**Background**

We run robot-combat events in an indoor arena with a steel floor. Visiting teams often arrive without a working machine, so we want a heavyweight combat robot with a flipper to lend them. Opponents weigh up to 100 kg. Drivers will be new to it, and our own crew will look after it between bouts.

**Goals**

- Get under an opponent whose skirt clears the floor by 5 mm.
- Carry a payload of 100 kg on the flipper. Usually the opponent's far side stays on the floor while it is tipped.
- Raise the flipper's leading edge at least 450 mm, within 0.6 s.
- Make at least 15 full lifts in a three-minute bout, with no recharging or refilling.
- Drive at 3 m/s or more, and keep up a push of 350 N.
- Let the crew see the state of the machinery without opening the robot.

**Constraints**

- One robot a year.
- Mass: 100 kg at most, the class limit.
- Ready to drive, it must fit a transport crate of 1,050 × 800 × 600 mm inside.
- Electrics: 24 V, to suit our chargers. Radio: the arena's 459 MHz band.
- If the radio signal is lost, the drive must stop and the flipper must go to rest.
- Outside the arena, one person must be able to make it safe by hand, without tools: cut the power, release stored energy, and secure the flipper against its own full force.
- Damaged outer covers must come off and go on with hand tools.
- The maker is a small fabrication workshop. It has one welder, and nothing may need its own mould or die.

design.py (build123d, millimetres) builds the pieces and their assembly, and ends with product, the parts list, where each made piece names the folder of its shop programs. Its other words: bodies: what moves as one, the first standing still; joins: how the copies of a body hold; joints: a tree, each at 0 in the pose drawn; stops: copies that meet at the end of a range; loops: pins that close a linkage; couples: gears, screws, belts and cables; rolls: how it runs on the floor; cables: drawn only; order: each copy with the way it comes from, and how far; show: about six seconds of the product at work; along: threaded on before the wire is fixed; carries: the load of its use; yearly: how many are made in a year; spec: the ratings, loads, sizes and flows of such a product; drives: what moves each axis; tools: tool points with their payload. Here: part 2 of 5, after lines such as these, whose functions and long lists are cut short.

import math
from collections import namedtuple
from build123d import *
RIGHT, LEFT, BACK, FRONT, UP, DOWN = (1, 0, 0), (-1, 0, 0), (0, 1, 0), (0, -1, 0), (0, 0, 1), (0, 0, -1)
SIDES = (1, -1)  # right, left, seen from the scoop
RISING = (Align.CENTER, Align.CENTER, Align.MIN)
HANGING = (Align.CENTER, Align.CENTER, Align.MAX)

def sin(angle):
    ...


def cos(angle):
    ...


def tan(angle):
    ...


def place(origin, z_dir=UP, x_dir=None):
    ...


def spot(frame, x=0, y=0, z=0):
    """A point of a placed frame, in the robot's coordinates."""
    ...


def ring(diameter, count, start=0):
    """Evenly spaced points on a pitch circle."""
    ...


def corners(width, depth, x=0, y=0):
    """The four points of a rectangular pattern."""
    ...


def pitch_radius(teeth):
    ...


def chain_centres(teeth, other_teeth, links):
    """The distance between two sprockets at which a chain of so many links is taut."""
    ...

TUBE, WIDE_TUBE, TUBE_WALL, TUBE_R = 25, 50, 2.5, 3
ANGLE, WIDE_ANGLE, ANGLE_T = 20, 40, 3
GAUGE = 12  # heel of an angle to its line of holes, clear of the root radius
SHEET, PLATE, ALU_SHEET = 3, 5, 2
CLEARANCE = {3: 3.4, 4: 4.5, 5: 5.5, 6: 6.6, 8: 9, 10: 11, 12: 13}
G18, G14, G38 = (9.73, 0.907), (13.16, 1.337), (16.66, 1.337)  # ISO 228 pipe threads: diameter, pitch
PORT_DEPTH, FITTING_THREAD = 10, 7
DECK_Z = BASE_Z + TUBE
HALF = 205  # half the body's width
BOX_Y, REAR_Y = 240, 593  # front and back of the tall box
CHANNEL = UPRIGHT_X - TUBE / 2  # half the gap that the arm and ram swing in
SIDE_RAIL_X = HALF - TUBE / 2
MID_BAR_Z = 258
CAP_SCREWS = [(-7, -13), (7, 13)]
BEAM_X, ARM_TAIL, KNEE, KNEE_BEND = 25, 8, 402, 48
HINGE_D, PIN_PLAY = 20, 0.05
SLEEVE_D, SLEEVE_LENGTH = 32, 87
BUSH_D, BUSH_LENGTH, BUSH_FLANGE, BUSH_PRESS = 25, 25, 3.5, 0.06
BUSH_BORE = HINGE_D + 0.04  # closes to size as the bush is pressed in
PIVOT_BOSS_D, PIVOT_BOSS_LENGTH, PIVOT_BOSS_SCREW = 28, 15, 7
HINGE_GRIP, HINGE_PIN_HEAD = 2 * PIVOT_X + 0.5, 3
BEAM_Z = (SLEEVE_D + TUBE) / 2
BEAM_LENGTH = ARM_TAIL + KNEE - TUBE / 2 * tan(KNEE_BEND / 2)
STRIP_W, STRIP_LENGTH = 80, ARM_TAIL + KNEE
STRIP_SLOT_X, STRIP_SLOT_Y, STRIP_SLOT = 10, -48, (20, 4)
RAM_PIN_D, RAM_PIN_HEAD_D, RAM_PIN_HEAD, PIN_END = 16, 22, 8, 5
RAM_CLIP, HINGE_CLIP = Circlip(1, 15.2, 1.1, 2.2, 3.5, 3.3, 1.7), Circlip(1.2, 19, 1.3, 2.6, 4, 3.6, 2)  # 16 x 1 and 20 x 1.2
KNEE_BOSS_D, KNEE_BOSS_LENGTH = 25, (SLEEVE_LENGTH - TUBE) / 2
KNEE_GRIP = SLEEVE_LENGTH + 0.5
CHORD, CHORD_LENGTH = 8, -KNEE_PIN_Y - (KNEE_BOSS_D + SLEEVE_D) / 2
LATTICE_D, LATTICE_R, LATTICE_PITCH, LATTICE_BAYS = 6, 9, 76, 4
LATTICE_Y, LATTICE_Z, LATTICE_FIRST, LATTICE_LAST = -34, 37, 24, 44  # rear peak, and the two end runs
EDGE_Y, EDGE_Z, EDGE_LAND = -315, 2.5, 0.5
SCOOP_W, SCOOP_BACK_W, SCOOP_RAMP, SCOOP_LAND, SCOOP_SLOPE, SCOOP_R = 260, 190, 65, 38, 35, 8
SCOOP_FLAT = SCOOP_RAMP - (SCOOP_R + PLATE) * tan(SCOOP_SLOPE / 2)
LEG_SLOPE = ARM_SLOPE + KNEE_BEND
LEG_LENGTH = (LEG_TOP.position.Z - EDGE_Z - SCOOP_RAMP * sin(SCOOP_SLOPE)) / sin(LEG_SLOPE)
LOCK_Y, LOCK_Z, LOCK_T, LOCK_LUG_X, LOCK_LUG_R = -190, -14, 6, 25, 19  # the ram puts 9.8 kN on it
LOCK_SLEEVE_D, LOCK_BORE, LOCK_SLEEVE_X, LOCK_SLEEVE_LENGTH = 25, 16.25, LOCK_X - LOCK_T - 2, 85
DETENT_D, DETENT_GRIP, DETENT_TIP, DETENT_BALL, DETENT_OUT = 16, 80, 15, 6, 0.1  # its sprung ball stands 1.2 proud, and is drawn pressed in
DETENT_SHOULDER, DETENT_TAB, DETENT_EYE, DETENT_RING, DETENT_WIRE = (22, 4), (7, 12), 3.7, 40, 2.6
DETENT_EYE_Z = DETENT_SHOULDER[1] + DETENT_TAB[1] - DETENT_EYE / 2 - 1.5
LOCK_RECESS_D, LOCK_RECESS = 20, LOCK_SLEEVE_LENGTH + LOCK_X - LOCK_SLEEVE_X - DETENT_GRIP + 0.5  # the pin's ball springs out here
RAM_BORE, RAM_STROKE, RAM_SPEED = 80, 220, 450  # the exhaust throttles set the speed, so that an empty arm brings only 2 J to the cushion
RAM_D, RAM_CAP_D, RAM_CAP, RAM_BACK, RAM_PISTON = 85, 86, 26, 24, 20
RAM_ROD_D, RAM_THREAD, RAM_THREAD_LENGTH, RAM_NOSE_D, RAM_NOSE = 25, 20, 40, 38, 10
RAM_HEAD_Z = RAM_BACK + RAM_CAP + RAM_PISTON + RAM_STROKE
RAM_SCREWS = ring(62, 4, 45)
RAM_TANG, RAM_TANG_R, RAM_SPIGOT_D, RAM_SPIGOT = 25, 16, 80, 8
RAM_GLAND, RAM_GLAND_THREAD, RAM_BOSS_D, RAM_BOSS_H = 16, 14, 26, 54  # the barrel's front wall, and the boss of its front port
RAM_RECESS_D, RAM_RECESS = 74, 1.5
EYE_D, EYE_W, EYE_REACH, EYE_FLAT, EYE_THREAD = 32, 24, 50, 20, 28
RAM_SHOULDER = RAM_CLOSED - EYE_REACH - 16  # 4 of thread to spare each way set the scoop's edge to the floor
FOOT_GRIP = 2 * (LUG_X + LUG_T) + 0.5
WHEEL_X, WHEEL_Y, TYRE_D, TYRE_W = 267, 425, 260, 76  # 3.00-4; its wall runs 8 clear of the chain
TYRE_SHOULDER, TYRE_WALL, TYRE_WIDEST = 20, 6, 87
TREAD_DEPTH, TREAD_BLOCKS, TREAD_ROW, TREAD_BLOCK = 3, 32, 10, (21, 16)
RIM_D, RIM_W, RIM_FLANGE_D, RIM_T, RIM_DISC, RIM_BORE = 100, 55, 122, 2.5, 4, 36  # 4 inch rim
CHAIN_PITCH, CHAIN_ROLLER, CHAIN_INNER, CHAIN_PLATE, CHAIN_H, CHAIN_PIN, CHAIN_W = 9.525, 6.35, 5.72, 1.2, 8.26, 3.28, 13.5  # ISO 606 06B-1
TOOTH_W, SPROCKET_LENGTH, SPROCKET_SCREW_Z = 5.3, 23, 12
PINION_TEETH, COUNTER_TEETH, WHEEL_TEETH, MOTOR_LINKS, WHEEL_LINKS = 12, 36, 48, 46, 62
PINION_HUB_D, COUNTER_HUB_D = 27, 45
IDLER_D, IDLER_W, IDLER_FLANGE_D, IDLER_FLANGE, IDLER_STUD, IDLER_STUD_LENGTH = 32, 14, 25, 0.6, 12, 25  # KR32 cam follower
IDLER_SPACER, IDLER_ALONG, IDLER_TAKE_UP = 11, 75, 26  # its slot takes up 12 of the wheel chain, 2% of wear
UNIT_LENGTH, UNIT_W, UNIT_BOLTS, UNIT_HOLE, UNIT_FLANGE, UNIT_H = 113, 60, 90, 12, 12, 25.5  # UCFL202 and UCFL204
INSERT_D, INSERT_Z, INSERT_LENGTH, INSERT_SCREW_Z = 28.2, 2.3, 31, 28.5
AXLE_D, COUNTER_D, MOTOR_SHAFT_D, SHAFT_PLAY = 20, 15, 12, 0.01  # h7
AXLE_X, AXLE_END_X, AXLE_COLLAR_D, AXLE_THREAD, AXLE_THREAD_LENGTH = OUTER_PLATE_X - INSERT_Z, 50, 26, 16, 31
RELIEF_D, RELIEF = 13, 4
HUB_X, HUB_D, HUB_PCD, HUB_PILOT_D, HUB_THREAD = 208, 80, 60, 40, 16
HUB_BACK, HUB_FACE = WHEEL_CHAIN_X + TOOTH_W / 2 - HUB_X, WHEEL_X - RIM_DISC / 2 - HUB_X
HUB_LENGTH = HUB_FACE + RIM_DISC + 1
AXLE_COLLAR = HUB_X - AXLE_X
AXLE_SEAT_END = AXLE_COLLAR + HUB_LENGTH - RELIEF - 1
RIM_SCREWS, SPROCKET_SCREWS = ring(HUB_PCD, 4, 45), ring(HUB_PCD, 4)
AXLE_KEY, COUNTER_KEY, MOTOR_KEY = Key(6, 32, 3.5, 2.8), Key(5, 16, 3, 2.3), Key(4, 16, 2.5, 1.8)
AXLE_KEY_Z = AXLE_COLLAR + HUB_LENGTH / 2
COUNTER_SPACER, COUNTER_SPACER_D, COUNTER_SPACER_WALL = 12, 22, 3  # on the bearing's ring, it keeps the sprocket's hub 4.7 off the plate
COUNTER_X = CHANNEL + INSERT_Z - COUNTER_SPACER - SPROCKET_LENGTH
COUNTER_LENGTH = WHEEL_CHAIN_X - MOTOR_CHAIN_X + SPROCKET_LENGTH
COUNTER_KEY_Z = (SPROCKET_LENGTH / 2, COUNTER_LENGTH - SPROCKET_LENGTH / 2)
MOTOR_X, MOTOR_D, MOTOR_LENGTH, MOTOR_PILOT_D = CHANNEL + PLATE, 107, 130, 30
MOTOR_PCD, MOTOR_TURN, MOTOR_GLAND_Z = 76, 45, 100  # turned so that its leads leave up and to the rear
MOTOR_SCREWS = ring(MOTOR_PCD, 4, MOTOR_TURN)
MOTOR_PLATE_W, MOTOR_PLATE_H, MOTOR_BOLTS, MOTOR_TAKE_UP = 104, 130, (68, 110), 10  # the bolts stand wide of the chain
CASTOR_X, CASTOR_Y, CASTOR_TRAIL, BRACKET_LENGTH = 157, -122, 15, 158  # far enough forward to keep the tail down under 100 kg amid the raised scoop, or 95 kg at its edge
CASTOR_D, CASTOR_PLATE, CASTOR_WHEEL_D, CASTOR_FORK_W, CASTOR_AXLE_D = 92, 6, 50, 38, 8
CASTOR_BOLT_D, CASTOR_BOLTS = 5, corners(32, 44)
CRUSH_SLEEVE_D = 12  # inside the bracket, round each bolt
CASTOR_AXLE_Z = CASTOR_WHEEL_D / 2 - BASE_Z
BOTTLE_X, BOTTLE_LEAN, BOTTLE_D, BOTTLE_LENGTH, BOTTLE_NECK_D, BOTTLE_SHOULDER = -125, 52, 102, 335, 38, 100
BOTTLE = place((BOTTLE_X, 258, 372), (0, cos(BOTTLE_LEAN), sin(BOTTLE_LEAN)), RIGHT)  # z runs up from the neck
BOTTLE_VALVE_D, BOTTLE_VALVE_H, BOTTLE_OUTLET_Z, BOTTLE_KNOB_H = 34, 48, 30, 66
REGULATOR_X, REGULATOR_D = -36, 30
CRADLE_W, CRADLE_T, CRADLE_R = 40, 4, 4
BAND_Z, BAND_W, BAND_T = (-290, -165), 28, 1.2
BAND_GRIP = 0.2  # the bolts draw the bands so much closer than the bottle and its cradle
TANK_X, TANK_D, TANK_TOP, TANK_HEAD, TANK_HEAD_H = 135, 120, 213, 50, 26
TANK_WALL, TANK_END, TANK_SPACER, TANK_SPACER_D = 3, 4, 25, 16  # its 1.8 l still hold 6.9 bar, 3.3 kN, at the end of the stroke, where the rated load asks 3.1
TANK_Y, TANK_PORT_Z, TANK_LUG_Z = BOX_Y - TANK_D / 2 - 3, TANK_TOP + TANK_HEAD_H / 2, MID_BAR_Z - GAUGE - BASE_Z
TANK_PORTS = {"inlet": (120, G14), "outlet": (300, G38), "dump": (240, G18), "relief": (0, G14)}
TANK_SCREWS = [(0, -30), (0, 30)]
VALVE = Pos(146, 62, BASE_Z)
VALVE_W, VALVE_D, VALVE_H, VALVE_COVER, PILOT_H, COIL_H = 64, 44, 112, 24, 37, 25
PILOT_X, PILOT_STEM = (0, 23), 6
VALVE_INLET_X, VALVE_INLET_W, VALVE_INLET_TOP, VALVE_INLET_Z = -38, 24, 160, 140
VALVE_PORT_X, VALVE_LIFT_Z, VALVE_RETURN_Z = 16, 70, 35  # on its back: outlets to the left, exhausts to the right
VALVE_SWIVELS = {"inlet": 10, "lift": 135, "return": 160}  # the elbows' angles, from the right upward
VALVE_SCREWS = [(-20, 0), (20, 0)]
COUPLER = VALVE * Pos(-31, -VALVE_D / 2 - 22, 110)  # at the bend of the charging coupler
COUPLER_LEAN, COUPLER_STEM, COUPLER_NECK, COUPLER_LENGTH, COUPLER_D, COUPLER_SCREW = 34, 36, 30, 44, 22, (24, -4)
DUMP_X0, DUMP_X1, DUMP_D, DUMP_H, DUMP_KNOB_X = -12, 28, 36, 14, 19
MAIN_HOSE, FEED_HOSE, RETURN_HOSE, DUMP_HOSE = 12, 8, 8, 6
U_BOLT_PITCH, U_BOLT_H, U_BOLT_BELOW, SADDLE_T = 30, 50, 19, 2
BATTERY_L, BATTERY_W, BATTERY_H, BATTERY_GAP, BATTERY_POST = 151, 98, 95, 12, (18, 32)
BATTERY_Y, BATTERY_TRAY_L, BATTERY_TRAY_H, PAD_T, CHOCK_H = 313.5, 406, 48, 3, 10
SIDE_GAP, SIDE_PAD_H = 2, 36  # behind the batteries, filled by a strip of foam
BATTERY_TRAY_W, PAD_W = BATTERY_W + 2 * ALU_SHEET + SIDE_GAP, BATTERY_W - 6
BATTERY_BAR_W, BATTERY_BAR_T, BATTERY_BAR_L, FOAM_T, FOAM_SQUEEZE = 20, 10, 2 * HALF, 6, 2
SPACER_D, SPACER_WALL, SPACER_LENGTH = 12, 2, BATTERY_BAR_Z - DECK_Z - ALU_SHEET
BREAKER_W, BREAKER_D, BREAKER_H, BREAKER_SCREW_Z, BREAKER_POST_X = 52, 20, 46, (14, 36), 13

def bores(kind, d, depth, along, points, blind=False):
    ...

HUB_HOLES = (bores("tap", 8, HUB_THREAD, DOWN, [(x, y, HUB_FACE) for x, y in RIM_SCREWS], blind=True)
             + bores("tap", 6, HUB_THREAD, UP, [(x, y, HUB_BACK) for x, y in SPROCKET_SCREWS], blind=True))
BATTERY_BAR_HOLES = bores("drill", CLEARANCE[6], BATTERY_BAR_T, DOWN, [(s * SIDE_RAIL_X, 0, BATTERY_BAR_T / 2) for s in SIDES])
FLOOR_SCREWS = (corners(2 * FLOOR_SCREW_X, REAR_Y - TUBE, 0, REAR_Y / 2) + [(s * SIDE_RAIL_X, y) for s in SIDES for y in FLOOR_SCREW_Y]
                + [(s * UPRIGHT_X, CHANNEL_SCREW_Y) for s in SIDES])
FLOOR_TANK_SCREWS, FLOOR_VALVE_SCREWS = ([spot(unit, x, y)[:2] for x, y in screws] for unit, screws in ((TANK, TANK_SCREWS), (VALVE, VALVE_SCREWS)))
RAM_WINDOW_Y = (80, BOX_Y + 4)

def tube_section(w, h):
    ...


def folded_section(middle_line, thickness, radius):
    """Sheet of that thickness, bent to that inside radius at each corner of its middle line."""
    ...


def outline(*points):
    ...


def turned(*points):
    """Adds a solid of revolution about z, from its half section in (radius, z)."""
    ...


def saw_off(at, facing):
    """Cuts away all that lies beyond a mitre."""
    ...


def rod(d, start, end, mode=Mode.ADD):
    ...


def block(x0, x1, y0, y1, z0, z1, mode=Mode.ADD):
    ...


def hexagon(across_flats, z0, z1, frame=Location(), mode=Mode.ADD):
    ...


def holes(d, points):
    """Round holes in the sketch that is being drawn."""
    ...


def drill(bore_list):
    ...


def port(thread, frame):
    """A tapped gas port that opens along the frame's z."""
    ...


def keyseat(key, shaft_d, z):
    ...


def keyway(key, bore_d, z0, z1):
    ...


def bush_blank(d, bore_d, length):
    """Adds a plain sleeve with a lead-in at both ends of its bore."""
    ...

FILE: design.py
def make_floor():
    with BuildPart() as floor:
        with BuildSketch():
            RectangleRounded(2 * HALF, REAR_Y, TUBE_R, align=(Align.CENTER, Align.MIN))
            with Locations((0, RAM_WINDOW_Y[0])):
                RectangleRounded(2 * CHANNEL, RAM_WINDOW_Y[1] - RAM_WINDOW_Y[0], 6, align=(Align.CENTER, Align.MIN), mode=Mode.SUBTRACT)
            holes(CLEARANCE[6], FLOOR_SCREWS + FLOOR_TANK_SCREWS + FLOOR_VALVE_SCREWS)
        extrude(amount=SHEET)
    return floor.part


# ================================================================ arm
def make_arm_beam():
    with BuildPart() as beam:
        extrude(Plane.ZX.offset(-TUBE) * tube_section(TUBE, TUBE), BEAM_LENGTH + TUBE)
        saw_off((0, 0, 0), (0, -1, -tan(KNEE_BEND / 2)))
    return beam.part


def make_arm_leg():
    with BuildPart() as leg:
        extrude(Plane.ZX.offset(-TUBE) * tube_section(TUBE, TUBE), LEG_LENGTH + 2 * TUBE)
        saw_off((0, 0, 0), (0, -1, -tan(90 - LEG_SLOPE)))
        saw_off((0, LEG_LENGTH, 0), (0, 1, -tan(KNEE_BEND / 2)))
    return leg.part


def make_arm_strip():
    with BuildPart() as strip:
        with BuildSketch():
            Rectangle(STRIP_W, STRIP_LENGTH, align=(Align.CENTER, Align.MAX))
            with Locations(*[(s * STRIP_SLOT_X, STRIP_SLOT_Y - ARM_TAIL) for s in SIDES]):
                SlotOverall(*STRIP_SLOT, rotation=90, mode=Mode.SUBTRACT)
        extrude(amount=SHEET)
    return strip.part


def make_arm_chord():
    with BuildPart() as chord:
        Box(CHORD, CHORD_LENGTH, CHORD, align=(Align.CENTER, Align.MAX, Align.CENTER))
    return chord.part


def lattice_line():
    """The zigzag's corners in (y, z), from the hinge toward the knee."""
    half = LATTICE_PITCH / 2
    peaks = [(-k * half, -half * (k % 2)) for k in range(2 * LATTICE_BAYS + 1)]
    return [(LATTICE_FIRST * cos(45), -LATTICE_FIRST * sin(45)), *peaks, (peaks[-1][0] - LATTICE_LAST * cos(45), -LATTICE_LAST * sin(45))]


def make_arm_lattice():
    with BuildPart() as lattice:
        with BuildLine() as path:
            FilletPolyline(*[(0, y, z) for y, z in lattice_line()], radius=LATTICE_R)
        with BuildSketch(Plane(path.line @ 0, z_dir=path.line % 0)):
            Circle(LATTICE_D / 2)
        sweep(path=path.line)
    return lattice.part


def scoop_line():
    short = PLATE / 2 * tan(SCOOP_SLOPE / 2)
    ramp, land = SCOOP_RAMP - short, SCOOP_LAND - short
    return [(0, PLATE / 2), (ramp, PLATE / 2), (ramp + land * cos(SCOOP_SLOPE), PLATE / 2 - land * sin(SCOOP_SLOPE))]


def make_scoop():
    with BuildPart() as scoop:
        extrude(Plane.YZ * folded_section(scoop_line(), PLATE, SCOOP_R), SCOOP_W / 2, both=True)
        half = [(SCOOP_W / 2, 0), (SCOOP_BACK_W / 2, SCOOP_FLAT), (SCOOP_BACK_W / 2, SCOOP_RAMP + SCOOP_LAND)]
        extrude(outline(*half, *[(-x, y) for x, y in reversed(half)]), SCOOP_LAND, both=True, mode=Mode.INTERSECT)
        bevel = outline((0, PLATE - EDGE_LAND), (0, 0), ((PLATE - EDGE_LAND) / tan(SCOOP_SLOPE), 0))  # ground parallel to the floor
        extrude(Plane.YZ * bevel, SCOOP_W / 2, both=True, mode=Mode.SUBTRACT)
    return scoop.part


def make_hinge_sleeve():
    with BuildPart() as sleeve:
        bush_blank(SLEEVE_D, BUSH_D, SLEEVE_LENGTH)
    return sleeve.part


def make_knee_boss():
    with BuildPart() as boss:
        bush_blank(KNEE_BOSS_D, RAM_PIN_D, KNEE_BOSS_LENGTH)
    return boss.part


def make_hinge_bush():
    r, seat, lead = BUSH_BORE / 2, (BUSH_D + BUSH_PRESS) / 2, 0.5
    with BuildPart() as bush:
        turned((r + lead, -BUSH_FLANGE), (SLEEVE_D / 2, -BUSH_FLANGE), (SLEEVE_D / 2, 0), (seat, 0), (seat, BUSH_LENGTH - 3 * lead),
               (seat - lead, BUSH_LENGTH), (r + lead, BUSH_LENGTH), (r, BUSH_LENGTH - lead), (r, lead - BUSH_FLANGE))
    return bush.part


def headed_pin(d, head_d, head, grip, clip):
    with BuildPart() as pin:
        Cylinder(head_d / 2, head, align=HANGING)
        Cylinder((d - PIN_PLAY) / 2, grip + PIN_END, align=RISING)
        ends = pin.edges().filter_by(GeomType.CIRCLE).sort_by(Axis.Z)
        chamfer([ends[0], ends[-1]], 1)
        with BuildSketch(Plane.XY.offset(grip)):  # circlip groove
            Circle(d)
            Circle(clip.groove / 2, mode=Mode.SUBTRACT)
        extrude(amount=clip.slot, mode=Mode.SUBTRACT)
    return pin.part


def make_hinge_pin(oversize=0):
    return headed_pin(HINGE_D + oversize, PIVOT_BOSS_D, HINGE_PIN_HEAD, HINGE_GRIP, HINGE_CLIP)


def ram_pin(grip):
    return headed_pin(RAM_PIN_D, RAM_PIN_HEAD_D, RAM_PIN_HEAD, grip, RAM_CLIP)


def make_knee_pin():
    return ram_pin(KNEE_GRIP)


def make_foot_pin():
    return ram_pin(FOOT_GRIP)


def make_rod_eye():
    with BuildPart() as eye:
        rod(EYE_D, (0, 0, -EYE_REACH), (0, 0, EYE_D / 2))
        chamfer(eye.edges().sort_by(Axis.Z)[-1], 5)
        for s in SIDES:
            block(s * EYE_W / 2, s * EYE_D, -EYE_D, EYE_D, -EYE_FLAT, EYE_D, Mode.SUBTRACT)
        drill(bores("ream", RAM_PIN_D, EYE_W, RIGHT, [(-EYE_W / 2, 0, 0)]) + bores("tap", RAM_THREAD, EYE_THREAD, UP, [(0, 0, -EYE_REACH)], blind=True))
    return eye.part


def make_lock_lug():
    with BuildPart() as lug:
        with BuildSketch():
            Rectangle(2 * LOCK_LUG_R, BEAM_Z - TUBE / 2 - LOCK_Z, align=(Align.CENTER, Align.MIN))
            Circle(LOCK_LUG_R)
            holes(LOCK_SLEEVE_D + 0.2, [(0, 0)])
        extrude(amount=LOCK_T)
    return lug.part


def make_lock_sleeve():
    r, bore, recess, end, lead = LOCK_SLEEVE_D / 2, LOCK_BORE / 2, LOCK_RECESS_D / 2, LOCK_SLEEVE_LENGTH, 0.5
    with BuildPart() as sleeve:
        turned((bore + 2 * lead, 0), (r, 0), (r, end - lead), (r - lead, end), (recess + lead, end), (recess, end - lead), (recess, end - LOCK_RECESS),
               (bore, end - LOCK_RECESS), (bore, 2 * lead))
    return sleeve.part


def make_lock_pin():
    (shoulder_d, shoulder), (tab_t, tab) = DETENT_SHOULDER, DETENT_TAB
    with BuildPart() as pin:
        Cylinder(DETENT_D / 2, shoulder + tab, align=RISING)
        for s in SIDES:
            block(s * tab_t / 2, s * DETENT_D, -DETENT_D, DETENT_D, shoulder, shoulder + tab, Mode.SUBTRACT)
        rod(DETENT_EYE, (-DETENT_D, 0, DETENT_EYE_Z), (DETENT_D, 0, DETENT_EYE_Z), Mode.SUBTRACT)
        Cylinder(shoulder_d / 2, shoulder, align=RISING)
        Cylinder(DETENT_D / 2, DETENT_GRIP + DETENT_TIP, align=HANGING)
        chamfer(pin.edges().sort_by(Axis.Z)[0], 2.4)
        with Locations(((DETENT_D - DETENT_BALL) / 2 + DETENT_OUT, 0, -DETENT_GRIP - DETENT_BALL / 2)):
            Sphere(DETENT_BALL / 2)
    return pin.part


def make_lock_ring():
    r = (DETENT_RING - DETENT_WIRE) / 2
    with BuildPart() as pull:
        with Locations((0, -r, DETENT_EYE_Z)):
            Torus(r, DETENT_WIRE / 2)
    return pull.part


# ================================================================ drive
def make_axle():
    r, end, tip = (AXLE_D - SHAFT_PLAY) / 2, AXLE_END_X - AXLE_X, AXLE_SEAT_END + AXLE_THREAD_LENGTH
    with BuildPart() as axle:
        turned((0, end), (r - 1, end), (r, end + 1), (r, 0), (AXLE_COLLAR_D / 2, 0), (AXLE_COLLAR_D / 2, AXLE_COLLAR), (r, AXLE_COLLAR),
               (r, AXLE_SEAT_END - 1), (r - 1, AXLE_SEAT_END), (RELIEF_D / 2, AXLE_SEAT_END), (RELIEF_D / 2, AXLE_SEAT_END + RELIEF),
               (AXLE_THREAD / 2, AXLE_SEAT_END + RELIEF), (AXLE_THREAD / 2, tip - 1.5), (RELIEF_D / 2, tip), (0, tip))
        keyseat(AXLE_KEY, AXLE_D, AXLE_KEY_Z)
    return axle.part


def make_countershaft():
    with BuildPart() as shaft:
        Cylinder((COUNTER_D - SHAFT_PLAY) / 2, COUNTER_LENGTH, align=RISING)
        chamfer(shaft.edges().filter_by(GeomType.CIRCLE), 1)
        for z in COUNTER_KEY_Z:
            keyseat(COUNTER_KEY, COUNTER_D, z)
    return shaft.part


def tube_spacer(d, bore_d, length):
    with BuildPart() as spacer:
        with BuildSketch():
            Circle(d / 2)
            Circle(bore_d / 2, mode=Mode.SUBTRACT)
        extrude(amount=length)
    return spacer.part


def make_counter_spacer():
    return tube_spacer(COUNTER_SPACER_D, COUNTER_SPACER_D - 2 * COUNTER_SPACER_WALL, COUNTER_SPACER)


def make_idler_spacer():
    return tube_spacer(IDLER_FLANGE_D, CLEARANCE[IDLER_STUD], IDLER_SPACER)


def make_idler_stud():
    r, flange, face, width = IDLER_STUD / 2, IDLER_FLANGE_D / 2, IDLER_FLANGE - 0.05, IDLER_W + 2 * IDLER_FLANGE
    with BuildPart() as stud:
        turned((0, 0), (flange, 0), (flange, face), (r, face), (r, width - face), (flange, width - face), (flange, width), (0, width))
        shank(IDLER_STUD, IDLER_STUD_LENGTH)
        hexagon(6, width - 6, width, mode=Mode.SUBTRACT)
    return stud.part


def make_idler_roller():
    with BuildPart() as roller:
        rod(IDLER_D, (0, 0, IDLER_FLANGE), (0, 0, IDLER_FLANGE + IDLER_W))
        chamfer(roller.edges().filter_by(GeomType.CIRCLE), 0.6)
        rod(IDLER_STUD + 0.1, (0, 0, 0), (0, 0, IDLER_D), Mode.SUBTRACT)
    return roller.part


def make_wheel_hub():
    r, inner, outer, lead = AXLE_D / 2, (HUB_PILOT_D - 0.1) / 2, (RIM_BORE - 0.2) / 2, 0.5
    with BuildPart() as hub:
        turned((r + lead, 0), (inner - lead, 0), (inner, lead), (inner, HUB_BACK), (HUB_D / 2 - lead, HUB_BACK), (HUB_D / 2, HUB_BACK + lead),
               (HUB_D / 2, HUB_FACE - lead), (HUB_D / 2 - lead, HUB_FACE), (outer, HUB_FACE), (outer, HUB_LENGTH - lead), (outer - lead, HUB_LENGTH),
               (r + lead, HUB_LENGTH), (r, HUB_LENGTH - lead), (r, lead))
        keyway(AXLE_KEY, AXLE_D, 0, HUB_LENGTH)
        drill(HUB_HOLES)
    return hub.part


def make_motor_plate():
    with BuildPart() as plate:
        with BuildSketch():
            RectangleRounded(MOTOR_PLATE_W, MOTOR_PLATE_H, 8)
            Circle(MOTOR_PILOT_D / 2 + 0.2, mode=Mode.SUBTRACT)
            with Locations(*corners(*MOTOR_BOLTS)):
                SlotCenterToCenter(MOTOR_TAKE_UP, CLEARANCE[8], mode=Mode.SUBTRACT)  # the chain is tightened here
        extrude(amount=PLATE)
        with Locations(*[place((x, y, 0), DOWN) for x, y in MOTOR_SCREWS]):
            CounterSinkHole(CLEARANCE[6] / 2, 6.75, counter_sink_angle=90)  # ISO 10642 M6
    return plate.part


def make_motor():
    r = MOTOR_D / 2
    with BuildPart() as motor:
        turned((MOTOR_SHAFT_D / 2 + 0.05, -3), (MOTOR_PILOT_D / 2, -3), (MOTOR_PILOT_D / 2, 0), (r - 2, 0), (r, 2), (r, 14), (r - 1.5, 14),
               (r - 1.5, MOTOR_LENGTH - 18), (r, MOTOR_LENGTH - 18), (r, MOTOR_LENGTH - 5), (r - 5, MOTOR_LENGTH), (0, MOTOR_LENGTH),
               (0, MOTOR_LENGTH - 9.9), (MOTOR_SHAFT_D / 2 + 0.05, MOTOR_LENGTH - 9.9))
        with Locations(place((r - 4, 0, MOTOR_GLAND_Z), RIGHT, UP)):
            Box(22, 14, 4, align=RISING)  # lead-out
        for x, y in ring(MOTOR_PCD, 4):
            rod(6, (x, y, 0), (x, y, 14), Mode.SUBTRACT)
    return motor.part


def make_motor_rotor():
    tip = COUNTER_X - MOTOR_X
    with BuildPart() as rotor:
        rod(MOTOR_SHAFT_D - SHAFT_PLAY, (0, 0, tip), (0, 0, MOTOR_LENGTH - 10))
        chamfer(rotor.edges().sort_by(Axis.Z)[0], 0.8)
        keyseat(MOTOR_KEY, MOTOR_SHAFT_D, tip + SPROCKET_LENGTH / 2)
    return rotor.part


def sprocket_face(teeth):
    """ISO 606 teeth; a gap lies on x."""
    pitch_r, seat = pitch_radius(teeth), 0.505 * CHAIN_ROLLER + 0.05
    wrap = 65 - 45 / teeth
    with BuildSketch(mode=Mode.PRIVATE) as gap:
        with BuildLine():
            x, y = pitch_r - seat * cos(wrap), seat * sin(wrap)
            ThreePointArc((x, y), (pitch_r - seat, 0), (x, -y))
            Polyline((x, -y), (x + 5 * sin(wrap), -y - 5 * cos(wrap)), (x + 5 * sin(wrap), y + 5 * cos(wrap)), (x, y))
        make_face()
    with BuildSketch(mode=Mode.PRIVATE) as face:
        Circle(pitch_r + 1.6)
        with PolarLocations(0, teeth):
            add(gap.sketch, mode=Mode.SUBTRACT)
    return face.sketch


def keyed_sprocket(teeth, hub_d, bore_d, key, turn=0):
    back = -TOOTH_W / 2
    with BuildPart() as sprocket:
        extrude(Rot(0, 0, turn) * sprocket_face(teeth), TOOTH_W / 2, both=True)
        rod(hub_d, (0, 0, back), (0, 0, back + SPROCKET_LENGTH))
        rod(bore_d, (0, 0, back), (0, 0, back + SPROCKET_LENGTH), Mode.SUBTRACT)
        keyway(key, bore_d, back, back + SPROCKET_LENGTH)
        rod(5, (0, 0, SPROCKET_SCREW_Z), (-hub_d, 0, SPROCKET_SCREW_Z), Mode.SUBTRACT)  # set screw, opposite the key
    return sprocket.part


def make_motor_pinion():
    return keyed_sprocket(PINION_TEETH, PINION_HUB_D, MOTOR_SHAFT_D, MOTOR_KEY)


def make_counter_sprocket():
    return keyed_sprocket(COUNTER_TEETH, COUNTER_HUB_D, COUNTER_D, COUNTER_KEY, 180 / COUNTER_TEETH)  # its keyway lies under a tooth


def make_counter_pinion():
    return keyed_sprocket(PINION_TEETH, PINION_HUB_D, COUNTER_D, COUNTER_KEY)


def make_wheel_sprocket():
    with BuildPart() as sprocket:
        with BuildSketch():
            add(sprocket_face(WHEEL_TEETH))
            holes(HUB_PILOT_D, [(0, 0)])
            holes(CLEARANCE[6], SPROCKET_SCREWS)
        extrude(amount=TOOTH_W / 2, both=True)
    return sprocket.part


def chain_pins(teeth, other_teeth, links):
    """The pins of a chain round a sprocket at the origin and another on x, with one pin behind each."""
    centres = chain_centres(teeth, other_teeth, links)
    r1, r2 = pitch_radius(teeth), pitch_radius(other_teeth)
    lean = math.degrees(math.asin((r1 - r2) / centres))
    leaves, run = teeth * (90 + lean) / 360, centres * cos(lean) / CHAIN_PITCH
    half = []
    for k in range(links // 2 + 1):
        if k <= leaves:
            half.append((-r1 * cos(k * 360 / teeth), r1 * sin(k * 360 / teeth)))
        elif k <= leaves + run:
            gone = (k - leaves) * CHAIN_PITCH
            half.append((r1 * sin(lean) + gone * cos(lean), r1 * cos(lean) - gone * sin(lean)))
        else:
            turn = (links / 2 - k) * 360 / other_teeth
            half.append((centres + r2 * cos(turn), r2 * sin(turn)))
    return half + [(x, -y) for x, y in half[-2:0:-1]]


def roller_chain(teeth, other_teeth, links):
    pins = chain_pins(teeth, other_teeth, links)
    spans = [Location(((a[0] + b[0]) / 2, (a[1] + b[1]) / 2), math.degrees(math.atan2(b[1] - a[1], b[0] - a[0]))) for a, b in zip(pins, pins[1:] + pins[:1])]
    with BuildPart() as chain:
        for row, height in enumerate((CHAIN_H, CHAIN_H - 0.4)):  # inner and outer plates
            with BuildSketch(*[Plane.XY.offset(s * (CHAIN_INNER / 2 + (row + 0.5) * CHAIN_PLATE)) for s in SIDES]):
                with Locations(*spans[row::2]):
                    SlotCenterToCenter(CHAIN_PITCH, height)
            extrude(amount=CHAIN_PLATE / 2, both=True)
        with Locations(*pins):
            Cylinder(CHAIN_ROLLER / 2, CHAIN_INNER)
            Cylinder(CHAIN_PIN / 2, CHAIN_W)
    return chain.part


def make_motor_chain():
    return roller_chain(PINION_TEETH, COUNTER_TEETH, MOTOR_LINKS)


def make_wheel_chain():
    return roller_chain(WHEEL_TEETH, PINION_TEETH, WHEEL_LINKS)


def parallel_key(key):
    with BuildPart() as part:
        with BuildSketch():
            SlotOverall(key.length, key.w)
        extrude(amount=key.w)
        chamfer(part.edges().group_by(Axis.Z)[0] + part.edges().group_by(Axis.Z)[-1], 0.3 if key.w > 4 else 0.2)
    return part.part


def make_axle_key():
    return parallel_key(AXLE_KEY)


def make_counter_key():
    return parallel_key(COUNTER_KEY)


def make_motor_key():
    return parallel_key(MOTOR_KEY)


def make_bearing_housing():
    ear = (UNIT_LENGTH - UNIT_BOLTS) / 2
    lean = math.degrees(math.asin((UNIT_W / 2 - ear) / (UNIT_BOLTS / 2)))
    side = [(UNIT_W / 2 * sin(lean), UNIT_W / 2 * cos(lean)), (UNIT_BOLTS / 2 + ear * sin(lean), ear * cos(lean))]
    with BuildPart() as housing:
        with BuildSketch():
            Circle(UNIT_W / 2)
            with Locations(*ring(UNIT_BOLTS, 2)):
                Circle(ear)
            for s in SIDES:
                add(outline(*[(s * x, s * y) for x, y in side], *[(s * x, -s * y) for x, y in reversed(side)]))
            holes(UNIT_HOLE, ring(UNIT_BOLTS, 2))
        extrude(amount=UNIT_FLANGE, dir=UP)
        turned((0, UNIT_FLANGE), (UNIT_W / 2 - 2, UNIT_FLANGE), (UNIT_W / 2 - 3, UNIT_H), (23.5, UNIT_H), (23.5, UNIT_H - 2), (0, UNIT_H - 2))
        rod(INSERT_D + 0.1, (0, 0, 0), (0, 0, UNIT_H), Mode.SUBTRACT)
        rod(UNIT_W - 8, (0, 0, 0), (0, 0, 6.5), Mode.SUBTRACT)  # the back is hollow
    return housing.part


def bearing_insert(bore_d):
    with BuildPart() as insert:
        rod(INSERT_D, (0, 0, INSERT_Z), (0, 0, INSERT_Z + INSERT_LENGTH))
        rod(bore_d, (0, 0, 0), (0, 0, UNIT_W), Mode.SUBTRACT)
        for x, y in ring(INSERT_D + 2, 3, 60)[::2]:
            rod(6, (0, 0, INSERT_SCREW_Z), (x, y, INSERT_SCREW_Z), Mode.SUBTRACT)  # grub screws
    return insert.part


def make_axle_bearing_ring():
    return bearing_insert(AXLE_D)


def make_counter_bearing_ring():
    return bearing_insert(COUNTER_D)


def tyre_section(under_tread, inside_wall):
    r, half, bead = TYRE_D / 2 - under_tread, TYRE_W / 2 - inside_wall, RIM_W / 2 - inside_wall
    side = [(RIM_D / 2, bead), (RIM_FLANGE_D / 2 + 2, bead), (TYRE_WIDEST, half), (r, half)]
    with BuildSketch(mode=Mode.PRIVATE) as section:
        add(outline(*side, *[(x, -z) for x, z in reversed(side)]))
        fillet(section.vertices().group_by(Axis.X)[-1], TYRE_SHOULDER)
        fillet(section.vertices().group_by(Axis.X)[2], TYRE_W / 2)
    return Plane.XZ * section.sketch


def tread_block(row):
    """One diamond of the tread, trimmed to the tyre's crown."""
    along, across = TREAD_BLOCK[0] / 2, TREAD_BLOCK[1] / 2
    with BuildPart(mode=Mode.PRIVATE) as lug:
        with BuildSketch(Plane.YZ.offset(TYRE_D / 2 + 1)):
            with Locations((0, row * TREAD_ROW)):
                add(outline((along, 0), (0, across), (-along, 0), (0, -across)))
        extrude(amount=18, dir=LEFT)
        revolve(Rot(0, 0, -20) * tyre_section(0, 0), Axis.Z, 40, mode=Mode.INTERSECT)
        revolve(Rot(0, 0, -20) * tyre_section(TREAD_DEPTH + 1, 1), Axis.Z, 40, mode=Mode.SUBTRACT)
    return lug.part


def make_tyre():
    rows = {row: tread_block(row) for row in range(-3, 4)}
    with BuildPart() as tyre:
        revolve(tyre_section(TREAD_DEPTH, 0), Axis.Z)
        revolve(tyre_section(TREAD_DEPTH + TYRE_WALL, TYRE_WALL), Axis.Z, mode=Mode.SUBTRACT)
        add([Rot(0, 0, (k + row % 2 / 2) * 360 / TREAD_BLOCKS) * lug for row, lug in rows.items() for k in range(TREAD_BLOCKS)], clean=False)
    return tyre.part


def make_rim():
    side = [(RIM_BORE / 2, RIM_DISC / 2), (RIM_D / 2 - RIM_T, RIM_DISC / 2), (RIM_D / 2 - RIM_T, RIM_W / 2 + RIM_T),
            (RIM_FLANGE_D / 2, RIM_W / 2 + RIM_T), (RIM_FLANGE_D / 2, RIM_W / 2), (RIM_D / 2, RIM_W / 2)]
    with BuildPart() as rim:
        turned(*side, *[(r, -z) for r, z in reversed(side)])
        for x, y in RIM_SCREWS:
            rod(CLEARANCE[8], (x, y, -RIM_DISC), (x, y, RIM_DISC), Mode.SUBTRACT)
        rod(8, (RIM_D / 2 - 1, 0, 12), (RIM_D / 2 - 16, 0, 12))  # valve
        rod(7, (RIM_D / 2 - 11, 0, 12), (RIM_D / 2 - 11, 0, 34))
    return rim.part


def make_crush_sleeve():
    with BuildPart() as sleeve:
        Cylinder(CRUSH_SLEEVE_D / 2, TUBE - 2 * TUBE_WALL, align=RISING)
        Cylinder(CLEARANCE[CASTOR_BOLT_D] / 2, TUBE, align=RISING, mode=Mode.SUBTRACT)
    return sleeve.part


def make_castor_plate():
    with BuildPart() as plate:
        turned((0, 0), (CASTOR_D / 2 - 3, 0), (CASTOR_D / 2 - 1, -2), (CASTOR_D / 2 - 1, -CASTOR_PLATE), (6, -CASTOR_PLATE), (6, -14.1), (10, -14.1), (10, -17), (0, -17))
        for x, y in CASTOR_BOLTS:
            rod(CASTOR_BOLT_D, (x, y, 0), (x, y, -CASTOR_PLATE), Mode.SUBTRACT)
    return plate.part


def make_castor_fork():
    top, inside = -CASTOR_PLATE - 0.05, CASTOR_FORK_W / 2
    with BuildPart() as fork:
        turned((6.05, top), (CASTOR_D / 2, top), (CASTOR_D / 2, top - 3), (CASTOR_D / 2 - 3, top - 6), (32, top - 7), (30, -19), (12, -19), (12, -14), (6.05, -14))
        with BuildSketch(Plane.YZ.offset(inside), Plane.YZ.offset(-inside - SHEET)):
            add(outline((-18, -18), (CASTOR_TRAIL - 8, CASTOR_AXLE_Z - 4), (CASTOR_TRAIL + 9, CASTOR_AXLE_Z), (20, -18)))
            with Locations((CASTOR_TRAIL, CASTOR_AXLE_Z)):
                Circle(9.5)
        extrude(amount=SHEET, dir=RIGHT)
        axle = place((0, CASTOR_TRAIL, CASTOR_AXLE_Z), RIGHT, BACK)
        rod(CASTOR_AXLE_D, spot(axle, z=-inside - SHEET), spot(axle, z=inside + 18))
        hexagon(13, inside + SHEET, inside + SHEET + 8, axle)
        hexagon(13, -inside - SHEET - 8, -inside - SHEET, axle)
    return fork.part


def make_castor_wheel():
    with BuildPart() as wheel:
        with Locations((0, 0, 9.5), (0, 0, -9.5)):
            Cylinder(CASTOR_WHEEL_D / 2, 16)
        fillet(wheel.edges().filter_by(GeomType.CIRCLE), 4)
        Cylinder(9, CASTOR_FORK_W - 0.4)
        Cylinder(CASTOR_AXLE_D / 2 + 0.05, CASTOR_FORK_W, mode=Mode.SUBTRACT)
    return wheel.part


# ================================================================ gas system
def ram_port():
    return place((0, RAM_CAP_D / 2, RAM_BACK + RAM_CAP / 2), BACK, UP)


def ram_front_port():
    return place((0, RAM_BOSS_H, RAM_HEAD_Z + RAM_SPIGOT - RAM_BOSS_D / 2 - 1), BACK, (1, 0, -1))


def make_ram_barrel():
    """With both its end walls, which the cylinder's maker screws in"""
    floor, step, face = RAM_BACK + RAM_CAP, RAM_HEAD_Z + RAM_SPIGOT, RAM_HEAD_Z + RAM_GLAND
    with BuildPart() as barrel:
        turned((0, RAM_BACK), (RAM_CAP_D / 2 - 2, RAM_BACK), (RAM_CAP_D / 2, RAM_BACK + 2), (RAM_CAP_D / 2, floor), (RAM_D / 2, floor), (RAM_D / 2, step),
               (RAM_SPIGOT_D / 2, step), (RAM_SPIGOT_D / 2, face), (0, face))
        rod(RAM_BOSS_D, spot(ram_front_port()), spot(ram_front_port(), z=-RAM_BOSS_H / 2))
        rod(RAM_BORE, (0, 0, floor), (0, 0, RAM_HEAD_Z), Mode.SUBTRACT)
        rod(RAM_ROD_D + 0.1, (0, 0, RAM_HEAD_Z), (0, 0, face), Mode.SUBTRACT)
        for x, y in RAM_SCREWS:
            rod(6, (x, y, face - RAM_GLAND_THREAD), (x, y, face), Mode.SUBTRACT)
        block(-RAM_TANG / 2, RAM_TANG / 2, -RAM_TANG_R, RAM_TANG_R, 0, RAM_BACK)
        rod(2 * RAM_TANG_R, (-RAM_TANG / 2, 0, 0), (RAM_TANG / 2, 0, 0))
        rod(RAM_PIN_D, (-RAM_TANG, 0, 0), (RAM_TANG, 0, 0), Mode.SUBTRACT)
        port(G38, ram_port())
        rod(9, spot(ram_port()), spot(ram_port(), z=-RAM_CAP_D / 2), Mode.SUBTRACT)  # passage to the piston
        rod(12, (0, 0, floor), (0, 0, floor - RAM_CAP / 2 - 5), Mode.SUBTRACT)
        port(G38, ram_front_port())
        rod(6, (0, RAM_BOSS_H - 6, RAM_HEAD_Z - 4), (0, RAM_BORE / 2 - 10, RAM_HEAD_Z + 3), Mode.SUBTRACT)  # passage to the rod side
    return barrel.part

def make_ram_head():
    """The cover of the rod's seal and wiper."""
    skirt, face = RAM_HEAD_Z + RAM_SPIGOT + 0.5, RAM_HEAD_Z + RAM_CAP
    with BuildPart() as cap:
        rod(RAM_CAP_D, (0, 0, skirt), (0, 0, face))
        fillet(cap.edges().sort_by(Axis.Z)[-1], 4)
        rod(RAM_RECESS_D, (0, 0, face - RAM_RECESS), (0, 0, face), Mode.SUBTRACT)
        rod(RAM_NOSE_D, (0, 0, face - RAM_RECESS), (0, 0, face + RAM_NOSE))
        rod(RAM_SPIGOT_D + 0.1, (0, 0, skirt), (0, 0, RAM_HEAD_Z + RAM_GLAND), Mode.SUBTRACT)
        rod(RAM_ROD_D + 0.1, (0, 0, skirt), (0, 0, face + RAM_NOSE), Mode.SUBTRACT)
        for x, y in RAM_SCREWS:
            rod(CLEARANCE[6], (x, y, skirt), (x, y, face), Mode.SUBTRACT)
    return cap.part


def make_ram_rod():
    start, tip = RAM_BACK + RAM_CAP, RAM_SHOULDER + RAM_THREAD_LENGTH
    with BuildPart() as piston_rod:
        turned((0, start), (RAM_BORE / 2 - 0.05, start), (RAM_BORE / 2 - 0.05, start + RAM_PISTON), (RAM_ROD_D / 2, start + RAM_PISTON),
               (RAM_ROD_D / 2, RAM_SHOULDER), (RAM_THREAD / 2, RAM_SHOULDER), (RAM_THREAD / 2, tip - 1), (RAM_THREAD / 2 - 1, tip), (0, tip))
    return piston_rod.part


def bottle_section(wall):
    r, neck = BOTTLE_D / 2 - wall, BOTTLE_NECK_D / 2 - 2 * wall
    with BuildSketch(mode=Mode.PRIVATE) as section:
        with BuildLine():
            base = wall - BOTTLE_LENGTH
            Polyline((neck, -22), (neck, -wall), (0, -wall), (0, base), (r - 12, base))
            RadiusArc((r - 12, base), (r, base + 12), -12)
            side = Line((r, base + 12), (r, -BOTTLE_SHOULDER))
            TangentArc((r, -BOTTLE_SHOULDER), (neck, -22), tangent=side % 1)
        make_face()
    return Plane.XZ * section.sketch


def make_bottle():
    with BuildPart() as bottle:
        revolve(bottle_section(0), Axis.Z)
        revolve(bottle_section(5), Axis.Z, mode=Mode.SUBTRACT)
        rod(18, (0, 0, -6), (0, 0, 0), Mode.SUBTRACT)
    return bottle.part


def bottle_outlet():
    return place((-BOTTLE_VALVE_D / 2, 0, BOTTLE_OUTLET_Z), LEFT, UP)


def make_bottle_valve():
    with BuildPart() as valve:
        rod(18, (0, 0, -6), (0, 0, 0))
        hexagon(30, 0, 12)
        rod(BOTTLE_VALVE_D, (0, 0, 12), (0, 0, BOTTLE_VALVE_H))
        chamfer(valve.edges().sort_by(Axis.Z)[-1], 4)
        rod(12, (0, 0, BOTTLE_OUTLET_Z), (0, 26, BOTTLE_OUTLET_Z))  # burst disc
        rod(10.1, (0, 0, BOTTLE_VALVE_H - 10), (0, 0, BOTTLE_VALVE_H), Mode.SUBTRACT)
        port(G14, bottle_outlet())
    return valve.part


def make_bottle_knob():
    with BuildPart() as knob:
        turned((0, -10), (5, -10), (5, 0), (11, 0), (11, 14), (7, 20), (7, BOTTLE_KNOB_H - 14), (0, BOTTLE_KNOB_H - 14))
        hexagon(17, BOTTLE_KNOB_H - 14, BOTTLE_KNOB_H)
    return knob.part


def regulator_outlet():
    return place((REGULATOR_X, REGULATOR_D / 2, BOTTLE_OUTLET_Z), BACK, UP)


def make_regulator():
    with BuildPart() as regulator:
        with Locations((REGULATOR_X, 0, BOTTLE_OUTLET_Z)):
            Box(REGULATOR_D, REGULATOR_D, 28)
        chamfer(regulator.edges().filter_by(Axis.Z), 4)
        rod(26, (REGULATOR_X, 0, BOTTLE_OUTLET_Z), (REGULATOR_X, 0, BOTTLE_OUTLET_Z + 42))  # spring bonnet
        chamfer(regulator.edges().sort_by(Axis.Z)[-1], 4)
        rod(17, (REGULATOR_X, 0, BOTTLE_OUTLET_Z), spot(bottle_outlet()))
        rod(G14[0], spot(bottle_outlet()), spot(bottle_outlet(), z=-FITTING_THREAD))
        port(G14, regulator_outlet())
    return regulator.part


def cradle_line():
    """The cradle's middle line in (y, z): tab on the front bar, foot, back, tab on the mid bar."""
    low, high = DECK_Z + CRADLE_T / 2, MID_BAR_Z + CRADLE_T / 2
    y, z = spot(BOTTLE, 0, (BOTTLE_D + CRADLE_T) / 2, -BOTTLE_LENGTH - CRADLE_T / 2)[1:]
    return [(2, low), (y - (low - z) * tan(BOTTLE_LEAN), low), (y, z), (y + (high - z) / tan(BOTTLE_LEAN), high), (BOX_Y + ANGLE, high)]


CRADLE_SCREWS = [(TUBE / 2, DECK_Z + CRADLE_T), (BOX_Y + GAUGE, MID_BAR_Z + CRADLE_T)]
CRADLE_HOLES = bores("drill", CLEARANCE[6], CRADLE_T, DOWN, [(0, y, z) for y, z in CRADLE_SCREWS])


def make_bottle_cradle():
    with BuildPart() as cradle:
        extrude(Plane.YZ * folded_section(cradle_line(), CRADLE_T, CRADLE_R), CRADLE_W / 2, both=True)
        drill(CRADLE_HOLES)
    return cradle.part


def make_bottle_band():
    r, corner = BOTTLE_D / 2 - BAND_GRIP, (CRADLE_W / 2, BOTTLE_D / 2 + CRADLE_T - BAND_GRIP)
    leaves = math.atan2(corner[1], corner[0]) - math.acos(r / math.hypot(*corner))
    touch = (r * math.cos(leaves), r * math.sin(leaves))
    with BuildPart() as band:
        with BuildSketch(mode=Mode.PRIVATE) as inside:
            with BuildLine():
                Polyline(touch, corner, (-corner[0], corner[1]), (-touch[0], touch[1]))
                ThreePointArc((-touch[0], touch[1]), (0, -r), touch)
            make_face()
        extrude(offset(inside.sketch, BAND_T, mode=Mode.PRIVATE), BAND_W / 2, both=True)
        rod(9, (-16, -r - 5, 0), (16, -r - 5, 0))  # draw bolt
        hexagon(10, 16, 22, place((0, -r - 5, 0), RIGHT, UP))
        extrude(inside.sketch, BAND_W, both=True, mode=Mode.SUBTRACT)
    return band.part


def tank_port(name):
    turn = TANK_PORTS[name][0]
    return place((TANK_HEAD / 2 * cos(turn), TANK_HEAD / 2 * sin(turn), TANK_PORT_Z), (cos(turn), sin(turn), 0), UP)


def make_buffer_tank():
    top, lug = TANK_TOP + TANK_HEAD_H, BOX_Y - TANK_Y
    with BuildPart(mode=Mode.PRIVATE) as inside:
        rod(TANK_D - 2 * TANK_WALL, (0, 0, TANK_SPACER + TANK_END), (0, 0, TANK_TOP - TANK_END))
        fillet(inside.edges().filter_by(GeomType.CIRCLE), 11)
    with BuildPart() as tank:
        rod(TANK_D, (0, 0, TANK_SPACER), (0, 0, TANK_TOP))
        fillet(tank.edges().filter_by(GeomType.CIRCLE), 14)
        add(inside.part, mode=Mode.SUBTRACT)
        hexagon(TANK_HEAD, TANK_TOP, top, Rot(0, 0, 30))
        rod(16, (0, lug - 14, TANK_LUG_Z), (0, lug, TANK_LUG_Z))
        rod(6, (0, lug - 11, TANK_LUG_Z), (0, lug, TANK_LUG_Z), Mode.SUBTRACT)
        for x, y in TANK_SCREWS:
            rod(16, (x, y, TANK_SPACER), (x, y, TANK_SPACER + 17))
            rod(6, (x, y, TANK_SPACER), (x, y, TANK_SPACER + 14), Mode.SUBTRACT)
        rod(9, (0, 0, TANK_TOP - TANK_END), (0, 0, top), Mode.SUBTRACT)
        for name, (_, thread) in TANK_PORTS.items():
            port(thread, tank_port(name))
            rod(7, (0, 0, TANK_PORT_Z), spot(tank_port(name)), Mode.SUBTRACT)
        port(G18, Pos(0, 0, top))
    return tank.part


def make_tank_spacer():
    return tube_spacer(TANK_SPACER_D, CLEARANCE[6], TANK_SPACER)


def make_gauge():
    with BuildPart() as gauge:
        rod(G18[0], (0, 0, -FITTING_THREAD), (0, 0, 0))
        hexagon(14, 0, 8)
        turned((0, 8), (17, 8), (19.5, 11), (19.5, 30), (17.5, 30), (17.5, 26), (0, 26))
        block(-0.6, 0.6, -3, 14, 26, 27)  # pointer
    return gauge.part


def make_relief_valve():
    with BuildPart() as valve:
        rod(G14[0], (0, 0, -FITTING_THREAD), (0, 0, 0))
        hexagon(17, 0, 7)
        turned((0, 7), (7, 7), (7, 22), (3, 24), (3, 27), (0, 27))
        rod(4, (-8, 0, 13), (8, 0, 13), Mode.SUBTRACT)
    return valve.part


def make_silencer():
    with BuildPart() as silencer:
        rod(G38[0], (0, 0, -FITTING_THREAD), (0, 0, 0))
        hexagon(19, 0, 5)
        turned((0, 5), (8.5, 5), (7, 20), (3, 20), (3, 30), (0, 30))  # with its throttle needle
        hexagon(10, 20, 24)
    return silencer.part


def valve_port(x, z, swivel=90):
    return place((x, VALVE_D / 2, z), BACK, (cos(swivel), 0, sin(swivel))), G38


VALVE_PORTS = {
    "inlet": valve_port(VALVE_INLET_X, VALVE_INLET_Z, VALVE_SWIVELS["inlet"]),
    "charge": (place((VALVE_INLET_X, 8, VALVE_INLET_TOP), UP), G14),
    "lift": valve_port(-VALVE_PORT_X, VALVE_LIFT_Z, VALVE_SWIVELS["lift"]),
    "return": valve_port(-VALVE_PORT_X, VALVE_RETURN_Z, VALVE_SWIVELS["return"]),
    "lift exhaust": valve_port(VALVE_PORT_X, VALVE_LIFT_Z),
    "return exhaust": valve_port(VALVE_PORT_X, VALVE_RETURN_Z),
}
COUPLER_TAP = spot(VALVE.inverse() * COUPLER, COUPLER_SCREW[0], 22, COUPLER_SCREW[1])


def make_valve_body():
    with BuildPart() as body:
        Box(VALVE_W - 2, VALVE_D - 2, VALVE_H - VALVE_COVER, align=RISING)
        block(-VALVE_W / 2, VALVE_W / 2, -VALVE_D / 2, VALVE_D / 2, VALVE_H - VALVE_COVER, VALVE_H)
        block(-VALVE_W / 2 + 3, VALVE_W / 2 - 3, 0, VALVE_D / 2, 0, VALVE_H)  # port face
        block(VALVE_INLET_X - VALVE_INLET_W / 2, VALVE_INLET_X + VALVE_INLET_W / 2, -6, VALVE_D / 2, VALVE_H - 12, VALVE_INLET_TOP)
        for x in (-20, 20):
            block(x - 1, x + 1, -VALVE_D / 2, 1.5 - VALVE_D / 2, 0, VALVE_H - VALVE_COVER - 10, Mode.SUBTRACT)
        block(-VALVE_W / 2, VALVE_W / 2, -VALVE_D / 2, 2.5 - VALVE_D / 2, VALVE_H - VALVE_COVER - 3, VALVE_H - VALVE_COVER, Mode.SUBTRACT)  # seam under the cover
        for x, y in VALVE_SCREWS:
            rod(6, (x, y, 0), (x, y, 12), Mode.SUBTRACT)
        for x in PILOT_X:
            rod(8, (x, 0, VALVE_H - PILOT_STEM - 2), (x, 0, VALVE_H), Mode.SUBTRACT)
        rod(4, COUPLER_TAP, tuple(Vector(COUPLER_TAP) + (0, 10, 0)), Mode.SUBTRACT)
        rod(7, (8, -VALVE_D / 2, VALVE_H - 8), (8, 3 - VALVE_D / 2, VALVE_H - 8), Mode.SUBTRACT)  # hand override
        for frame, thread in VALVE_PORTS.values():
            port(thread, frame)
    return body.part


def make_valve_pilot():
    with BuildPart() as pilot:
        Box(19, 34, PILOT_H, align=RISING)
        chamfer(pilot.edges().filter_by(Axis.Z), 1)
        rod(8, (0, 0, -PILOT_STEM), (0, 0, PILOT_H + PILOT_STEM))
    return pilot.part


def make_valve_coil():
    with BuildPart() as coil:
        block(8, 42, -10, 20, 0, COIL_H)
        fillet(coil.edges().filter_by(Axis.Y), 3)
        rod(8, (PILOT_X[1], 0, 0), (PILOT_X[1], 0, PILOT_STEM + 2), Mode.SUBTRACT)
    return coil.part


def make_valve_plug():
    with BuildPart() as plug:
        block(-20, 8, -14, 16, 0, COIL_H - 5)
        chamfer(plug.edges().filter_by(Axis.Z), 1.5)
        rod(12, (-6, 0, COIL_H - 5), (-6, 0, COIL_H + 3))  # cable gland
        rod(8, (PILOT_X[0], 0, 0), (PILOT_X[0], 0, PILOT_STEM + 2), Mode.SUBTRACT)
    return plug.part


def coupler_point(along):
    return (along * sin(COUPLER_LEAN), 0, -along * cos(COUPLER_LEAN))


COUPLER_MOUTH = place(coupler_point(COUPLER_NECK), coupler_point(1))


def make_coupler_stem():
    with BuildPart() as stem:
        rod(21, (0, 0, 0), (0, 0, COUPLER_STEM))
        Sphere(11.5)
        rod(19, (0, 0, 0), coupler_point(COUPLER_NECK))
        port(G14, COUPLER_MOUTH)
        block(-4, COUPLER_SCREW[0] + 7, 18, 22, COUPLER_SCREW[1] - 7, COUPLER_SCREW[1] + 9)  # bracket
        block(-4, 4, 0, 20, COUPLER_SCREW[1] + 2, COUPLER_SCREW[1] + 9)
        rod(CLEARANCE[4], (COUPLER_SCREW[0], 17, COUPLER_SCREW[1]), (COUPLER_SCREW[0], 23, COUPLER_SCREW[1]), Mode.SUBTRACT)
    return stem.part


def make_coupler_sleeve():
    with BuildPart() as sleeve:
        r = COUPLER_D / 2
        turned((0, -FITTING_THREAD), (G14[0] / 2, -FITTING_THREAD), (G14[0] / 2, 0), (8, 0), (8, 6), (r - 1, 8), (r - 1, 20), (r, 20), (r, COUPLER_LENGTH - 2), (r - 2, COUPLER_LENGTH),
               (6, COUPLER_LENGTH), (6, COUPLER_LENGTH - 14), (0, COUPLER_LENGTH - 14))
    return sleeve.part


def collet(d, tube_d):
    with BuildPart() as release_ring:
        Cylinder(d / 2, 4, align=RISING)
        Cylinder(tube_d / 2 + 0.1, 4, align=RISING, mode=Mode.SUBTRACT)
    return release_ring.part


def make_coupler_collet():
    return collet(21, FEED_HOSE)


def fitting_mouth(tube_d, elbow):
    """Where a push-in fitting's collet sits; the tube leaves along z."""
    return place((2 * tube_d + 2, 0, tube_d + 6), RIGHT) if elbow else Pos(0, 0, tube_d + 10)


def push_in(thread, tube_d, elbow):
    mouth, d = fitting_mouth(tube_d, elbow), tube_d + 7
    with BuildPart() as fitting:
        rod(thread[0], (0, 0, -FITTING_THREAD), (0, 0, 0))
        hexagon(round(thread[0]) + 3, 0, 6)
        rod(d - 1, (0, 0, 6), (0, 0, mouth.position.Z))
        if elbow:
            rod(d, (-d / 2, 0, mouth.position.Z), spot(mouth))
            rod(tube_d - 3, (0, 0, mouth.position.Z), spot(mouth), Mode.SUBTRACT)
        rod(tube_d - 3, (0, 0, -FITTING_THREAD), (0, 0, mouth.position.Z), Mode.SUBTRACT)
        rod(tube_d + 0.2, spot(mouth, z=-tube_d), spot(mouth), Mode.SUBTRACT)
    return fitting.part


def make_main_fitting():
    return push_in(G38, MAIN_HOSE, False)


def make_main_elbow():
    return push_in(G38, MAIN_HOSE, True)


def make_feed_fitting():
    return push_in(G14, FEED_HOSE, False)


def make_return_elbow():
    return push_in(G38, RETURN_HOSE, True)


def make_dump_elbow():
    return push_in(G18, DUMP_HOSE, True)


def make_main_collet():
    return collet(MAIN_HOSE + 8, MAIN_HOSE)


def make_feed_collet():
    return collet(FEED_HOSE + 8, FEED_HOSE)


def make_return_collet():
    return collet(RETURN_HOSE + 8, RETURN_HOSE)


def make_dump_collet():
    return collet(DUMP_HOSE + 8, DUMP_HOSE)


def make_dump_valve():
    with BuildPart() as valve:
        block(DUMP_X0, DUMP_X1, -DUMP_D / 2, DUMP_D / 2, 0, DUMP_H)
        fillet(valve.edges().filter_by(Axis.Z), 2)
        for x, y in CAP_SCREWS:
            rod(CLEARANCE[5], (x, y, 0), (x, y, DUMP_H), Mode.SUBTRACT)
            rod(9, (x, y, DUMP_H - 5), (x, y, DUMP_H), Mode.SUBTRACT)
        rod(DUMP_HOSE + 0.2, (DUMP_X1 - 4, 0, DUMP_H / 2), (DUMP_X1, 0, DUMP_H / 2), Mode.SUBTRACT)  # push-in port
        rod(4, (DUMP_KNOB_X, 0, 0), (DUMP_KNOB_X, 0, 2), Mode.SUBTRACT)  # blows off downward
        rod(6.1, (DUMP_KNOB_X, 0, 3), (DUMP_KNOB_X, 0, DUMP_H), Mode.SUBTRACT)
    return valve.part


def make_dump_knob():
    with BuildPart() as knob:
        rod(6, (0, 0, 3 - DUMP_H), (0, 0, 0))
        with BuildSketch():
            SlotOverall(18, 8)
        extrude(amount=4)
    return knob.part


def make_u_bolt():
    r = U_BOLT_PITCH / 2
    with BuildPart() as bolt:
        with BuildLine(Plane.XZ) as path:
            Line((-r, -U_BOLT_BELOW), (-r, U_BOLT_H - r))
            ThreePointArc((-r, U_BOLT_H - r), (0, U_BOLT_H), (r, U_BOLT_H - r))
            Line((r, U_BOLT_H - r), (r, -U_BOLT_BELOW))
        with BuildSketch(Plane.XY.offset(-U_BOLT_BELOW)):
            with Locations((-r, 0)):
                Circle(3)
        sweep(path=path.line)
    return bolt.part


def make_u_bolt_saddle():
    with BuildPart() as saddle:
        with BuildSketch():
            SlotCenterToCenter(U_BOLT_PITCH + 4, 16)
            holes(CLEARANCE[6], ring(U_BOLT_PITCH, 2))
        extrude(amount=SADDLE_T)
    return saddle.part


# ================================================================ electrics
def battery_tray_line():
    half, top = (BATTERY_TRAY_W - ALU_SHEET) / 2, BATTERY_TRAY_H
    return [(-half, top), (-half, ALU_SHEET / 2), (half, ALU_SHEET / 2), (half, top)]


BATTERY_TRAY_HOLES = (bores("drill", CLEARANCE[6], ALU_SHEET, DOWN, [(s * SIDE_RAIL_X, 0, ALU_SHEET) for s in SIDES])
                      + bores("drill", CLEARANCE[4], ALU_SHEET, BACK, [(0, -BATTERY_TRAY_W / 2, z + ALU_SHEET) for z in BREAKER_SCREW_Z]))


def make_battery_tray():
    with BuildPart() as tray:
        extrude(Plane.YZ * folded_section(battery_tray_line(), ALU_SHEET, ALU_SHEET), BATTERY_TRAY_L / 2, both=True)
        drill(BATTERY_TRAY_HOLES)
    return tray.part


def make_battery_pad():
    with BuildPart() as pad:
        with BuildSketch():
            RectangleRounded(2 * BATTERY_L + 3 * BATTERY_GAP, PAD_W, 3)
        extrude(amount=PAD_T)
    return pad.part


def make_battery_chock():
    with BuildPart() as chock:
        with BuildSketch():
            RectangleRounded(BATTERY_GAP, PAD_W, 3)
        extrude(amount=CHOCK_H)
    return chock.part


def make_battery_bar():
    with BuildPart() as bar:
        Box(BATTERY_BAR_L, BATTERY_BAR_W, BATTERY_BAR_T)
        drill(BATTERY_BAR_HOLES)
    return bar.part


def make_battery_bar_pad():
    with BuildPart() as pad:
        with BuildSketch():
            RectangleRounded(2 * BATTERY_L + BATTERY_GAP, BATTERY_BAR_W, 3)
        extrude(amount=FOAM_T)
    return pad.part


def make_battery_side_pad():
    with BuildPart() as pad:
        with BuildSketch():
            RectangleRounded(2 * BATTERY_L + BATTERY_GAP, SIDE_PAD_H, 3)
        extrude(amount=PAD_T)
    return pad.part


def make_battery_spacer():
    return tube_spacer(SPACER_D, SPACER_D - 2 * SPACER_WALL, SPACER_LENGTH)
